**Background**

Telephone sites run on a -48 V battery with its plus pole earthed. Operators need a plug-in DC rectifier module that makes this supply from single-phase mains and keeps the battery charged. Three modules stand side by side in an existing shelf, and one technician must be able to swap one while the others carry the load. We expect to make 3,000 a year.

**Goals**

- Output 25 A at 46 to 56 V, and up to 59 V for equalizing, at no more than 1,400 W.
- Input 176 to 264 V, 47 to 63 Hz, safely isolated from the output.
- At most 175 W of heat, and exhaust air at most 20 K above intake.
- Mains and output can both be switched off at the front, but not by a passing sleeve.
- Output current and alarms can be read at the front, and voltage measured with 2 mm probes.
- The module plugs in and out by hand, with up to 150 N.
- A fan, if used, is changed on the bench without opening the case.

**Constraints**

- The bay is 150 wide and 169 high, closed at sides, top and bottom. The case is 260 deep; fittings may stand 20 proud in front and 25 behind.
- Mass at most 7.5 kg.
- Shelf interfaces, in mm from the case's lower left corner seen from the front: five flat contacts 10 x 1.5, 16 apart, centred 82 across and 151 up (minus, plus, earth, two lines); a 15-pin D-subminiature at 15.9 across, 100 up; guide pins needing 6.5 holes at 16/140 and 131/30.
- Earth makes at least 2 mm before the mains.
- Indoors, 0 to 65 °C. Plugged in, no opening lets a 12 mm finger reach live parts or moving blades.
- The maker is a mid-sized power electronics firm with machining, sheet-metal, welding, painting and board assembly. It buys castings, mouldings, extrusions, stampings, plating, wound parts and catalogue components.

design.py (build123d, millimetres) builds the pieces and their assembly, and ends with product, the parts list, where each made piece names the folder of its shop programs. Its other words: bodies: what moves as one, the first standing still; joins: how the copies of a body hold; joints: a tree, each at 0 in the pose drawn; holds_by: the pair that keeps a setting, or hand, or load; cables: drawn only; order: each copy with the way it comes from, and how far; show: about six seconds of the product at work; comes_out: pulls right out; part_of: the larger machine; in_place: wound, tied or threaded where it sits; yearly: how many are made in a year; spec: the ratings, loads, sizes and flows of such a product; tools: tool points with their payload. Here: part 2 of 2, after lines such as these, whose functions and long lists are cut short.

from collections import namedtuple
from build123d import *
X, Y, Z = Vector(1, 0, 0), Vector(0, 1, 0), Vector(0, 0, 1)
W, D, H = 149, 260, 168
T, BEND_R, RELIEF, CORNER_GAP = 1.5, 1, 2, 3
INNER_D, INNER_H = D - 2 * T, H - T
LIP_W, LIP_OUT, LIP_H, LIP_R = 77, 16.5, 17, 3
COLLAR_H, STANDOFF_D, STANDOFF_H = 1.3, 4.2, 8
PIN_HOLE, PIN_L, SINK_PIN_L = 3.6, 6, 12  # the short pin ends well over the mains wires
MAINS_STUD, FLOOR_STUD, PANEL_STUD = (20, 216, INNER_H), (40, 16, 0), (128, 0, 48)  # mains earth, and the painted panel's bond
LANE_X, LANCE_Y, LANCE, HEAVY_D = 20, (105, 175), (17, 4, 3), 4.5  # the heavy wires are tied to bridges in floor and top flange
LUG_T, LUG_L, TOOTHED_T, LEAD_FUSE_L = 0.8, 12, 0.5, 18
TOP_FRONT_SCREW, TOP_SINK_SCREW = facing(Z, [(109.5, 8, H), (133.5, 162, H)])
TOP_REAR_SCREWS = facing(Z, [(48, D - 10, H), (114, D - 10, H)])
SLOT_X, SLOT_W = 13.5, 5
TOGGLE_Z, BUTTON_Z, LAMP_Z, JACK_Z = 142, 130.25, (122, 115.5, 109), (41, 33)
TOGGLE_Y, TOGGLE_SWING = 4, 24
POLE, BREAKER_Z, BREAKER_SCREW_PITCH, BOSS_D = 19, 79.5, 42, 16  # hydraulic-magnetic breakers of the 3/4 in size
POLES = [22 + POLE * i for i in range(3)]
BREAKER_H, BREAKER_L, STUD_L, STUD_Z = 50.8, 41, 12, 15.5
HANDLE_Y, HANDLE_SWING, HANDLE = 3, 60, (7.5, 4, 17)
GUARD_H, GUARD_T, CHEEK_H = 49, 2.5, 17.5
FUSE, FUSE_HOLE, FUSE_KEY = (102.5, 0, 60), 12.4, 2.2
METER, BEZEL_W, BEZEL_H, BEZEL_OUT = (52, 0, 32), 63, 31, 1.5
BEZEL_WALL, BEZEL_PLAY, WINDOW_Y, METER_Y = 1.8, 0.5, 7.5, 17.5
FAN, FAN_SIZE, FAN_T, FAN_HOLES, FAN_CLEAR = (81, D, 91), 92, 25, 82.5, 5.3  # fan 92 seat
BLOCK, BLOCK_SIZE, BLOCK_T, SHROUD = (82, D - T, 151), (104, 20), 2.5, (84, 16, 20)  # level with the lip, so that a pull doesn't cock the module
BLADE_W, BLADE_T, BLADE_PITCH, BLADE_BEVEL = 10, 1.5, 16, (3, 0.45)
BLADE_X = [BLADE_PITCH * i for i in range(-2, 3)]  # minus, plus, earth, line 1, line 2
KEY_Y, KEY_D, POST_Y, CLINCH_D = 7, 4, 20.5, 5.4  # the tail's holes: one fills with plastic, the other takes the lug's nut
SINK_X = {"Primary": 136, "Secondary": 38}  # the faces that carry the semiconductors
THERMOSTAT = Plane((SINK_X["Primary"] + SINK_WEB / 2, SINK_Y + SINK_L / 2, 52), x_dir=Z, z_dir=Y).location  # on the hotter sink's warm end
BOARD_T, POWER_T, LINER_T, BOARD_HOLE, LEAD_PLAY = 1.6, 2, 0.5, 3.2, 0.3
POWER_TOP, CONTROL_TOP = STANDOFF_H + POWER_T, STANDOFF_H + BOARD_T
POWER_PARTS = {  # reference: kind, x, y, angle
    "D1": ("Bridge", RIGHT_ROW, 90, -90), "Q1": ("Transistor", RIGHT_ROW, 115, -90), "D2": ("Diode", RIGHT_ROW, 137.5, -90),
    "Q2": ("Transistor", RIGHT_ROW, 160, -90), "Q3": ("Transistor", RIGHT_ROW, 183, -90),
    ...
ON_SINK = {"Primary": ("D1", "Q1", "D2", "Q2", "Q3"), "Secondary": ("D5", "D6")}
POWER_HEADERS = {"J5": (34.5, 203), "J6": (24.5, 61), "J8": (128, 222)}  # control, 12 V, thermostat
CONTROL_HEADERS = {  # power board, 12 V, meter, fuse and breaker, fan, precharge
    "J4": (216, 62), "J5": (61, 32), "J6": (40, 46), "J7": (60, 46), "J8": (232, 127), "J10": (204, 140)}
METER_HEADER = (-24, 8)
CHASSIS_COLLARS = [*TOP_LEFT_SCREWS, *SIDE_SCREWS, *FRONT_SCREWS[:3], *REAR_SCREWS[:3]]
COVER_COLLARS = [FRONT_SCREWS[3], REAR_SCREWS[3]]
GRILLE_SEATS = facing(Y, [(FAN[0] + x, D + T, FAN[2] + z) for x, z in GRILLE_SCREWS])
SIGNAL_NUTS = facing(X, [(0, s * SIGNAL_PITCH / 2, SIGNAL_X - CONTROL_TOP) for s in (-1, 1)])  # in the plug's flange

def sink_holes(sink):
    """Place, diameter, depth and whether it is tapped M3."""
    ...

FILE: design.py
def thread(male, d, pitch, start, end):
    return {"male": male, "d": d, "pitch": pitch, "from": start, "to": end}


def tapped(screws, start=T, end=2 * T + COLLAR_H):
    return [thread(False, 3, 0.5, (s * Pos(0, 0, -start)).position, (s * Pos(0, 0, -end)).position) for s in screws]


def made(folder, material, finish, **more):
    return {"folder": folder, "material": material, "finish": finish, **more}

def unit(name, finish, grams, material="PBT-GF30 V0", **more):
    return {"bought": name, "finish": finish, "material": material, "grams": grams, **more}


def flush(length):
    return unit(f"slotted undercut flat-head screw M3x{length}", "brass", 0.5, "mild steel S235",
                threads=[thread(True, 3, 0.5, (0, 0, -1.3), (0, 0, -length))])


def breaker(name, poles):
    return unit(name, "black plastic", 65 * poles, threads=[
        thread(False, 3, 0.5, (p.position.X, p.position.Y, -T), (p.position.X, p.position.Y, -T - 6))
        for p in GridLocations(POLE, BREAKER_SCREW_PITCH, poles, 2)])


def copies(name, last, first=1):
    return [f"{name}-{i}" for i in range(first, last + 1)]


def put(names, way, travel=30):
    return {"put": [names] if isinstance(names, str) else names, "from": way, "travel": travel}


def wire(d, colour, *points):
    """Each point is a place and the way the wire runs there."""
    return {"d": d, "finish": f"{colour} plastic", "through": [["case", place, way] for place, way in points]}


def breaker_stud(pole, top):
    return (POLES[pole], T + BREAKER_L + STUD_L - 4, BREAKER_Z + (STUD_Z if top else -STUD_Z))


def auxiliary(i):
    return (POLES[0], T + BREAKER_L + 7, BREAKER_Z + 6 * i - 3)


def blade_lug(i):
    return (BLOCK[0] + BLADE_X[i], BLOCK[1] - POST_Y - LUG_L, BLOCK[2] + BLADE_T / 2 + 2.6)


def stud_lug(stud, up, along):
    return Vector(stud) + (T + TOOTHED_T + 2.6) * up + LUG_L * along


def lane(side, top, start, end):
    """Straight through two ties; side is -1 for the left wire of the pair and 1 for the right."""
    height = LANCE[2] + T + HEAVY_D / 2
    return [((LANE_X + side * HEAVY_D / 2, y, INNER_H - height if top else height), Y if end > start else -Y) for y in (start, end)]


def terminal_top(ref):
    return (*POWER_PARTS[ref][1:3], POWER_TOP + 9)


def on_power(ref, dx=0, dy=0):
    return (POWER_HEADERS[ref][0] + dx, POWER_HEADERS[ref][1] + dy, POWER_TOP + 1)


def on_control(ref, along=0):
    return (CONTROL_TOP + 1, CONTROL_HEADERS[ref][0] + along, CONTROL_HEADERS[ref][1])


GREEN = "#224d24 zinc"  # the green is an olive chromate on the zinc, counted with the plating
DC_BREAKER = "hydraulic-magnetic circuit breaker, 1 pole, 80 V DC 35 A, with auxiliary contact"
AC_BREAKER, FUSE_HOLDER = "hydraulic-magnetic circuit breaker, 2 poles, 277 V 13 A", "panel fuse holder 6.3 x 32"
TOGGLE, AXIAL_FAN = "right-angle toggle switch SPDT 28 V 1 A", "fan 92 x 25 12 V 5 W 70 CFM 80 Pa, for air to 85 C, with tachometer lead"
HEAVY = ["Transformer-1", "Line choke-1", "Boost choke-1", "Output choke-1", "Filter choke-1", *copies("Bulk capacitor", 2)]
POWER_SOLDERED = [*HEAVY, *copies("Bleed resistor", 3), "Gate transformer-1", "Current transformer-1", *copies("Output capacitor", 3), *copies("Terminal", 4)]
PRIMARY, SECONDARY = ["Bridge-1", "Transistor-1", "Boost diode-1", *copies("Transistor", 3, 2)], copies("Output diode", 2)
CLIPS, PINS = ["Bridge clip-1", *copies("Clip", 6)], ["Cover pin-1", *copies("Sink pin", 2)]
CONTROL_SOLDERED = ["Precharge button-1", *copies("Alarm lamp", 2), "On lamp-1", *copies("Test jack", 2), "Signal plug-1"]
ALONG_HANDLE = (-Y).rotate(Axis.X, HANDLE_SWING / 2)
BLADES = [*copies("Blade", 2), "Earth blade-1", *copies("Blade", 4, 3)]

product = {
    "name": "Telecom rectifier module, -48 V 25 A",
    "yearly": 3000,
    "pieces": {
        "Chassis": made("chassis", "steel DC01", GREEN, threads=tapped(CHASSIS_COLLARS)),
        "Cover": made("cover", "steel DC01", GREEN, threads=tapped(COVER_COLLARS)),
        "Front panel": made("front_panel", "steel DC01", "#c9c9cd paint", threads=tapped([TOP_FRONT_SCREW])),
        "Rear plate": made("rear_plate", "steel DC01", GREEN, threads=tapped(TOP_REAR_SCREWS + GRILLE_SEATS)),
        "Fan grille": made("fan_grille", "steel DC01", GREEN),

        "Guard": made("guard", "PC V0", "black plastic"),
        "Bezel": made("bezel", "PC V0", "black plastic"),
        "Window": made("window", "PC V0", "#6a0c1c plastic"),
        "Contact block": made("contact_block", "PBT-GF30 V0", "black plastic"),
        "Blade": made("blade", "copper", "tin"),
        "Earth blade": made("earth_blade", "copper", "tin"),
        "Liner": made("liner", "PC V0", "white plastic"),
        **{f"{sink} sink": made(f"{sink.lower()}_sink", "aluminium 6063-T6", "aluminium", threads=[
            t for place, _, depth, tap in sink_holes(sink) if tap for t in tapped([place], 0, depth)]) for sink in SINK_X},
        **{f"{board} board": made(f"{board.lower()}_board", "FR4", "green") for board in ("Power", "Control", "Meter", "Boost")},
        "Panel screw": flush(6), "Rear screw": flush(6), "Cover screw": flush(6), "Sink screw": flush(6), "Pin screw": flush(SINK_PIN_L),
        **{f"{name} screw": {"bought": f"ISO7045 M3x{length}"} for name, length in (
            ("Meter", 6), ("Power board", 6), ("Control board", 6), ("Grille", 6), ("Plug", 6), ("Thermostat", 10), ("Tab", 8))},
        "Breaker screw": unit("slotted pan-head screw ISO 1580 M3x8", "brass", 0.7, "mild steel S235",
                              threads=[thread(True, 3, 0.5, (0, 0, 0), (0, 0, -8))]),
        "Blade screw": {"bought": "ISO7045 M4x8"},
        "Blade washer": {"bought": "DIN137 M4"},
        "Blade nut": {"bought": "CLINCH M4"},
        "Block screw": {"bought": "TAPPING 2.9x9.5"},
        "Fan screw": {"bought": "TAPPING 4.8x9.5"},
        "Standoff": {"bought": "STANDOFF M3x8"},
        "Earth stud": {"bought": "STUD M4x12"},
        "Earth nut": {"bought": "ISO4032 M4"},
        "Pin nut": {"bought": "ISO4035 M3"},
        "Sink spacer": unit("male-female hexagon spacer M3 x 6.5", "zinc steel", 1.3, "free-cutting steel 11SMnPb30", threads=[
            thread(False, 3, 0.5, (0, 0, 0), (0, 0, 5)), thread(True, 3, 0.5, (0, 0, STANDOFF_H - T), (0, 0, STANDOFF_H - T + 8))]),
        "Clip": unit("screw-on spring clip for TO-247, 50 N at 2 mm of lift", "zinc steel", 2.3, "spring steel", flexible=True),
        "Bridge clip": unit("screw-on spring clip for GBU, 50 N at 2 mm of lift", "zinc steel", 2.4, "spring steel", flexible=True),
        "Bush": unit("flanged silicone bush 3 x 6 x 5", "grey rubber", 0.2, "silicone"),
        "Baffle": unit("self-adhesive silicone foam strip 19 x 10, V0", "grey rubber", 6, "foam"),
        "Bezel foam": unit("self-adhesive foam strip 3 x 2", "black rubber", 0.1, "foam"),
        "Cable tie": unit("cable tie 2.5 x 100", "white plastic", 0.2, "PA6 V0", flexible=True),
        "Lead fuse": unit("in-line fuse 1 A 125 V DC on a ring lug M4", "black plastic", 3, "copper"),
        "Toothed washer": unit("toothed washer DIN 6798 4.3", "zinc steel", 0.2, "spring steel"),
        "Lug": unit("crimp ring lug M4", "tin", 1.5, "copper"),
        "Cover pin": unit("self-clinching pilot pin 3 x 6", GREEN, 0.4, "mild steel S235"),
        "Sink pin": unit("self-clinching pilot pin 3 x 12", GREEN, 0.7, "mild steel S235"),

        "Panel stud": unit("capacitor-discharge weld stud M4x10", "zinc steel", 1, "mild steel S235",
                           threads=[thread(True, 4, 0.7, (0, 0, T), (0, 0, T + 10))]),
        "Meter standoff": unit("capacitor-discharge weld standoff M3, 5 x 16", "zinc steel", 1.7, "mild steel S235",
                               threads=[thread(False, 3, 0.5, (0, 0, METER_Y), (0, 0, METER_Y - 7))]),
        "DC breaker": breaker(DC_BREAKER, 1), "DC handle": unit(DC_BREAKER, "black plastic", 2),
        "AC breaker": breaker(AC_BREAKER, 2), "AC handle": unit(AC_BREAKER, "black plastic", 4),
        "Fuse holder": unit(FUSE_HOLDER, "black plastic", 9, threads=[
            thread(True, 12, 1, (0, 0, -T), (0, 0, -12)), thread(False, 8, 1.25, (0, 0, 7), (0, 0, -4))]),
        "Fuse carrier": unit(FUSE_HOLDER, "light grey plastic", 2, threads=[thread(True, 8, 1.25, (0, 0, 7), (0, 0, -3))]),
        "Fuse": unit("fuse 6.3 x 32, 250 V 0.63 A fast", "clear", 2, "glass"),
        "Fuse nut": unit("panel nut M12x1", "zinc steel", 2, "mild steel S235", threads=[thread(False, 12, 1, (0, 0, 0), (0, 0, 3))]),
        "Toggle": unit(TOGGLE, "black plastic", 4), "Toggle lever": unit(TOGGLE, "chrome", 1, "brass C360"),
        "Alarm lamp": unit("right-angle LED indicator, red, 2 V 10 mA", "#8a7478 plastic", 0.5),
        "On lamp": unit("right-angle LED indicator, green, 2 V 10 mA", "#a9b5a9 plastic", 0.5),
        "Test jack": unit("right-angle test jack 2 mm", "black plastic", 1),
        "Precharge button": unit("right-angle push-button, normally open, 60 V DC 0.1 A", "black plastic", 1),
        "Signal plug": unit("right-angle D-subminiature plug, 15 pins, with M3 inserts", "zinc steel", 13, threads=tapped(SIGNAL_NUTS, 0, 6)),
        "Alumina washer": unit("alumina thermal pad 22 x 28 x 2, with thermal paste", "white plastic", 4.7, "ceramic"),
        "Thermostat": unit("bimetal thermostat 120 C, normally closed, 48 V 1 A", "black plastic", 2),
        "Bridge": unit("bridge rectifier GBU 600 V 25 A, loss 13 W", "black plastic", 4),
        "Transistor": unit("MOSFET TO-247 600 V 50 A, loss 18 W", "black plastic", 6),
        "Boost diode": unit("SiC diode TO-247 1200 V 15 A, loss 7 W", "black plastic", 6),
        "Output diode": unit("soft-recovery ultrafast diode TO-247 600 V 60 A, loss 18 W", "black plastic", 6),
        "Transformer": unit("ferrite transformer E55, 20:8 turns, 100 kHz, loss 14 W", "dark grey plastic", 380),
        "Gate transformer": unit("potted gate-drive transformer 2:3:3, 4 kV", "black plastic", 7),
        "Current transformer": unit("potted current transformer 1:100, 20 A, 4 kV", "black plastic", 7),
        "Filter choke": unit("toroidal choke 2 uH 30 A, loss 1 W", "copper", 30, "copper"),
        "Line choke": unit("common-mode choke 2 x 3.3 mH 10 A, loss 2 W", "copper", 45, "copper"),
        "Boost choke": unit("toroidal choke 400 uH 10 A, loss 9 W", "copper", 170, "copper"),
        "Output choke": unit("toroidal choke 50 uH 30 A, loss 8 W", "copper", 180, "copper"),
        "Bulk capacitor": unit("electrolytic capacitor 470 uF 450 V, 30 x 45", "#1d2f6b plastic", 50),
        "Bleed resistor": unit("upright ceramic-cased resistor 33 kohm 7 W, loss 4.6 W", "white plastic", 10, "ceramic"),
        "Output capacitor": unit("electrolytic capacitor 1000 uF 80 V, 16 x 32", "#1d2f6b plastic", 10),
        "Card header": unit("right-angle pin header 1 x 7, pitch 2.54", "black plastic", 0.5),
        "Terminal": unit("board screw terminal M4, 50 A", "tin", 6, "brass C360"),
        "Fan": unit(AXIAL_FAN, "black plastic", 75), "Fan rotor": unit(AXIAL_FAN, "black plastic", 30)},
    "bodies": {"case": ["Chassis-1"], "dc handle": ["DC handle-1"], "ac handle": ["AC handle-1"], "lever": ["Toggle lever-1"],
               "rotor": ["Fan rotor-1"], "carrier": ["Fuse carrier-1", "Fuse-1"]},
    "joins": [
        *[[c, "Chassis-1", "press"] for c in [*copies("Standoff", 14), *copies("Earth stud", 2)]],
        *[[c, "Cover-1", "press"] for c in PINS],
        *[[c, "Front panel-1", "weld"] for c in [*copies("Meter standoff", 2), "Panel stud-1"]],
        *[["Contact block-1", c, "overmould"] for c in BLADES], *[[n, c, "press"] for n, c in zip(copies("Blade nut", 5), BLADES)],
        *[[c, f"{sink} sink-1", "press"] for c, sink in zip(copies("Bush", 3), ("Primary", "Secondary", "Secondary"))],
        *[[c, f"{sink} sink-1", "glue"]  # a film of thermal adhesive keeps each pad centred; the case lies on it with thermal paste
          for c, sink in zip(copies("Alumina washer", 7), [sink for sink in ON_SINK for _ in ON_SINK[sink]])],
        *[[c, "Chassis-1", "tie"] for c in copies("Cable tie", 4)],
        *[[c, "Meter board-1", "glue"] for c in copies("Bezel foam", 2)], ["Baffle-1", "Secondary sink-1", "glue"],
        *[[c, "Power board-1", "glue"] for c in [*HEAVY, "Boost board-1"]],
        *[[c, "Power board-1", "solder"] for c in [*POWER_SOLDERED, *PRIMARY, *SECONDARY, "Card header-1"]],
        *[[c, "Control board-1", "solder"] for c in [*CONTROL_SOLDERED, "Toggle-1"]],
        ["Card header-1", "Boost board-1", "solder"],
        ["Fuse-1", "Fuse carrier-1", "press"],  # a spring clip in the carrier grips the fuse's cap
        ["Window-1", "Bezel-1", "glue"], ["Liner-1", "Chassis-1", "glue"]],
    "joints": [
        *[{"name": f"{kind.lower()} breaker", "type": "hinge", "on": "case", "moves": f"{kind.lower()} handle",
           "at": (x, HANDLE_Y, BREAKER_Z), "axis": -X, "range": [0, HANDLE_SWING], "holds_by": [f"{kind} handle-1", f"{kind} breaker-1"]}
          for kind, x in (("DC", POLES[0]), ("AC", POLES[1]))],
        {"name": "equalize", "type": "hinge", "on": "case", "moves": "lever", "at": (SLOT_X, TOGGLE_Y, TOGGLE_Z), "axis": -X,
         "range": [0, TOGGLE_SWING], "holds_by": ["Toggle lever-1", "Toggle-1"]},
        {"name": "fan", "type": "hinge", "on": "case", "moves": "rotor", "at": FAN, "axis": -Y},
        {"name": "fuse", "type": "screw", "on": "case", "moves": "carrier", "at": FUSE, "axis": -Y, "pitch": 1.25,
         "range": [0, 2880], "comes_out": True}],
    "cables": [  # 125 C wire, double insulated on the mains; the lugs at breakers and terminals and the plugs on the headers aren't drawn
        # The loops behind the panel let it be wired 70 in front of its place; the loop beside the fan lets it be set down and unplugged.
        wire(HEAVY_D, "brown", (blade_lug(3), -Y), ((79, 207, 155), -X), ((36, 210, 156), -X), *lane(-1, True, 190, 102),
             ((18, 72, 154), -Y), ((40, 50, 151), X), ((72, 51, 126), -Z), (breaker_stud(1, True), -2 * X - Z)),
        wire(HEAVY_D, "blue", (blade_lug(4), -Y), ((95, 207, 150), -X), ((41, 207, 151), -X), *lane(1, True, 188, 102),
             ((23, 74, 154), -Y), ((42, 55, 156), X), ((98, 52, 128), -Z), (breaker_stud(2, True), -X)),
        wire(3, "brown", (breaker_stud(1, False), -Z), ((65, 52, 46), X), ((92, 30, 42), X - Y), (terminal_top("J1"), -Z)),
        wire(3, "blue", (breaker_stud(2, False), X - Z), ((88, 52, 50), X), ((118, 32, 44), X - 2 * Y - Z), (terminal_top("J2"), -Z)),
        wire(HEAVY_D, "green", (blade_lug(2), -Y), ((64, 208, 162), -X), (stud_lug(MAINS_STUD, -Z, X), -X)),
        wire(3, "green", (stud_lug(FLOOR_STUD, Z, X), X), ((80, 12, 6), X), ((103, 11, 33), X + Y + 2 * Z), ((118, 32, 60), X + 4 * Z),
             ((124, 19, 75), X - 4 * Y), (stud_lug(PANEL_STUD, Y, Z), -Z)),
        wire(HEAVY_D, "red", (terminal_top("J3"), -X), ((23, 228, 36), Z - Y), ((27, 211, 95), Z), ((54, 207, 136), X + Z), (blade_lug(1), Y)),
        wire(HEAVY_D, "black", (terminal_top("J4"), -X), ((22, 208, 12), -3 * Y - Z), *lane(1, False, 180, 102), ((24, 82, 30), Z),
             ((24, 92, 100), Z), ((23, 71, 120), -Y), (breaker_stud(0, True), -Z - Y / 4)),
        wire(HEAVY_D, "black", (breaker_stud(0, False), Y + Z), ((19, 84, 88), Y), ((19, 104, 68), -Z), ((18, 82, 26), -Z), *lane(-1, False, 102, 180),
             ((19, 204, 36), Z), ((21, 204, 100), Z), ((39, 207, 136), X + Z), (blade_lug(0), Y)),
        wire(1.6, "grey", (Vector(blade_lug(0)) + (-LUG_L - LEAD_FUSE_L, LUG_L, LUG_T), -X), ((14, 228, 150), -Y), ((22, 212, 143), -Y),
             (on_control("J10"), -X)),
        wire(4, "grey", (on_power("J5", dy=10), Z), ((32, 222, 44), Z), (on_control("J4", 10), -X)),
        wire(3, "grey", (on_power("J6", dy=4), Z), (on_control("J5", 4), -X)),
        wire(3, "grey", (on_control("J6"), X), ((46, 24, 50), X), ((60, 37, 44), Y - Z / 2), ((46, 49, 38), -X),
             ((METER[0] + METER_HEADER[0], METER_Y + BOARD_T + 1, METER[2] + METER_HEADER[1]), -Y)),
        *[wire(1.6, colour, (on_control("J8", 2.54 * i), X), ((29, 240 + 2 * i, 108), -Z), ((16, 240 + 2 * i, 52), -Z),
               ((24, 242 + 2 * i, 44), X), ((31, 244 + 2 * i, 54), Z), ((FAN[0] - FAN_SIZE / 2, 244 + 2 * i, 76), X + Z))
          for i, colour in enumerate(("black", "red", "yellow"))],
        *[w for i in range(2) for w in (
            wire(1.6, "red", (on_control("J7", 2.5 * i), X), ((60, 66 + 2 * i, 46), X), ((86, 70 + 2 * i, 62), Z),
                 ((96 + 6 * i, 64, 80), X - Y), ((FUSE[0] - 3 + 6 * i, 46, FUSE[2]), -Y - Z)),
            wire(1.6, "white", (on_control("J7", 7.5 + 2.5 * i), X), ((22, 68 + 2 * i, 56), Z), ((13, 76 + 2 * i, 80), Z),
                 ((13, 69, 106 + 2 * i), -Y), ((14, 62 - 2 * i, 94), -Z), (auxiliary(i), X / 2 - Y)),
            wire(1.6, "white", (on_power("J8", 2.5 * i), Z), ((134 + 3 * i, 212, 29), -Y), (THERMOSTAT.position + (4 * i - 2, 2.5, -15.5), Z)))]],
    "order": [
        put("Chassis-1", Z), put([*copies("Standoff", 9), "Earth stud-2"], -Z), put("Earth stud-1", Z), put(copies("Standoff", 14, 10), -X),
        *[put(c, way) for i, way in ((1, -Z), (2, Z)) for c in (f"Toothed washer-{i}", f"Lug-{i + 5}", f"Earth nut-{i}")], put("Liner-1", Z, 180),
        {"group": "control", "steps": [put("Control board-1", X), put(CONTROL_SOLDERED, X), put(["Toggle-1", "Toggle lever-1"], X)]},
        {"put": ["@control"], "path": [3 * X, -2.5 * Z, 290 * Y]}, put(copies("Control board screw", 5), X),
        {"group": "primary", "steps": [put("Primary sink-1", X), put(copies("Alumina washer", 5), -X, 60), put(PRIMARY, -X, 60),
                                       put(CLIPS[:5], -X, 60), put(copies("Tab screw", 5), -X, 60),
                                       put("Thermostat-1", Y), put("Thermostat screw-1", Y), put("Bush-1", Z)]},
        {"group": "secondary", "steps": [put("Secondary sink-1", X), put(copies("Alumina washer", 7, 6), X, 60), put(SECONDARY, X, 60),
                                         put(CLIPS[5:], X, 60), put(copies("Tab screw", 7, 6), X, 60),
                                         put(copies("Bush", 3, 2), Z), put("Baffle-1", -X)]},
        {"group": "card", "steps": [put("Boost board-1", X), put("Card header-1", X)]},
        {"group": "power", "steps": [  # the sinks are screwed to the board before it is soldered
            put("Power board-1", Z), put(POWER_SOLDERED, Z), put("@card", Z), put("@primary", Z, 60), put("@secondary", Z, 60),
            put(copies("Sink spacer", 4), -Z)]},
        {"put": ["@power"], "path": [16 * Z, 130 * X]}, put(copies("Power board screw", 9), Z, 170), put(copies("Sink screw", 4), -Z),
        {"group": "contacts", "steps": [put(BLADES, Y), put("Contact block-1", Y, 50), put(copies("Blade nut", 5), -Z)]},
        {"group": "rear", "steps": [put("Rear plate-1", Y), put("@contacts", -Y, 45), put(copies("Block screw", 2), Y)]},
        put("@rear", Y, 40), put([*copies("Rear screw", 3), *copies("Plug screw", 2)], Y),
        put(copies("Lug", 5), Z), {"put": ["Lead fuse-1"], "path": [6 * Z, 15 * X, 30 * Z]},
        put(copies("Blade washer", 5), Z), put(copies("Blade screw", 5), Z), {"put": copies("Cable tie", 4), "in_place": "tied"},
        {"group": "meter", "steps": [put("Bezel-1", Y), put("Window-1", Y)]},
        {"group": "ammeter", "steps": [put("Meter board-1", Y), put(copies("Bezel foam", 2), -Y)]},
        {"group": "fuse", "steps": [put("Fuse carrier-1", Y), put("Fuse-1", Y)]},
        {"group": "front", "steps": [
            put("Front panel-1", Y), put([*copies("Meter standoff", 2), "Panel stud-1"], Y),
            put("@meter", Y), put("@ammeter", Y), put(copies("Meter screw", 2), Y),
            *[{"put": [f"{kind} breaker-1", f"{kind} handle-1"], "path": [(T + GUARD_T + 0.2) * Y, -15 * ALONG_HANDLE, 20 * Y]}
              for kind in ("DC", "AC")],
            {"put": ["Guard-1"], "path": [-(GUARD_T + 0.2) * Y, 15 * ALONG_HANDLE, -10 * Y]},
            put(copies("Breaker screw", 6), -Y), put("Fuse holder-1", -Y, 70), put("Fuse nut-1", Y, 60),
            put("@fuse", -Y, 55)]},
        put("@front", -Y, 70), put(copies("Panel screw", 3), -Y), put("Toothed washer-3", Y, 12), put("Lug-8", Y, 12), put("Earth nut-3", Y, 12),
        {"group": "fan", "steps": [put("Fan grille-1", Y), put(["Fan-1", "Fan rotor-1"], -Y), put(copies("Fan screw", 4), Y)]},
        put("@fan", Y, 50), put(copies("Grille screw", 4), Y),
        {"group": "cover", "steps": [put("Cover-1", Z), put([*PINS, "Pin screw-1"], Z), put("Pin nut-1", -Z)]},
        put("@cover", Z, 175), put(copies("Cover screw", 6), Z), put(copies("Cover screw", 9, 7), X),
        put("Panel screw-4", -Y), put("Rear screw-4", Y)],
    "show": [{"move": {"ac breaker": HANDLE_SWING}, "seconds": 0.8}, {"light": True, "seconds": 0.5},
             {"move": {"fan": 720}, "seconds": 1, "steady": True},
             {"move": {"dc breaker": HANDLE_SWING, "fan": 1440}, "seconds": 1, "steady": True},
             {"move": {"equalize": TOGGLE_SWING, "fan": 2160}, "seconds": 1, "steady": True},
             {"move": {"equalize": 0, "fan": 3240}, "seconds": 1.5, "steady": True}],
    "part_of": "telecom power shelf",
    "spec": {
        "size": [W, None, H], "volts": 230, "watts": 1570, "ip": 20,
        "mates": [["Fan-1", "fan 92"], ["Fan grille-1", "fan 92 seat"]],
        "swap": {"pull": -Y, "grip": "Cover-1", "tools": True},  # the shelf's bar keeps it in, and is unscrewed first
        "air": {"in": -Y, "watts": 170, "rise": 16},
        "amps": {"Blade-1": 30, "Blade-2": 30, "Blade-3": 9, "Blade-4": 9},
        "live": dict.fromkeys([f"{name}-{i}" for name in ("Lug", "Blade screw", "Blade washer", "Blade nut") for i in (4, 5)]
                              + [*BLADES[3:], *copies("Terminal", 2)], 230),
        "loads": [{"on": "Cover-1", "newtons": 150, "way": -Y, "at": (W / 2, T - LIP_OUT, H - LIP_H / 2)}]}}
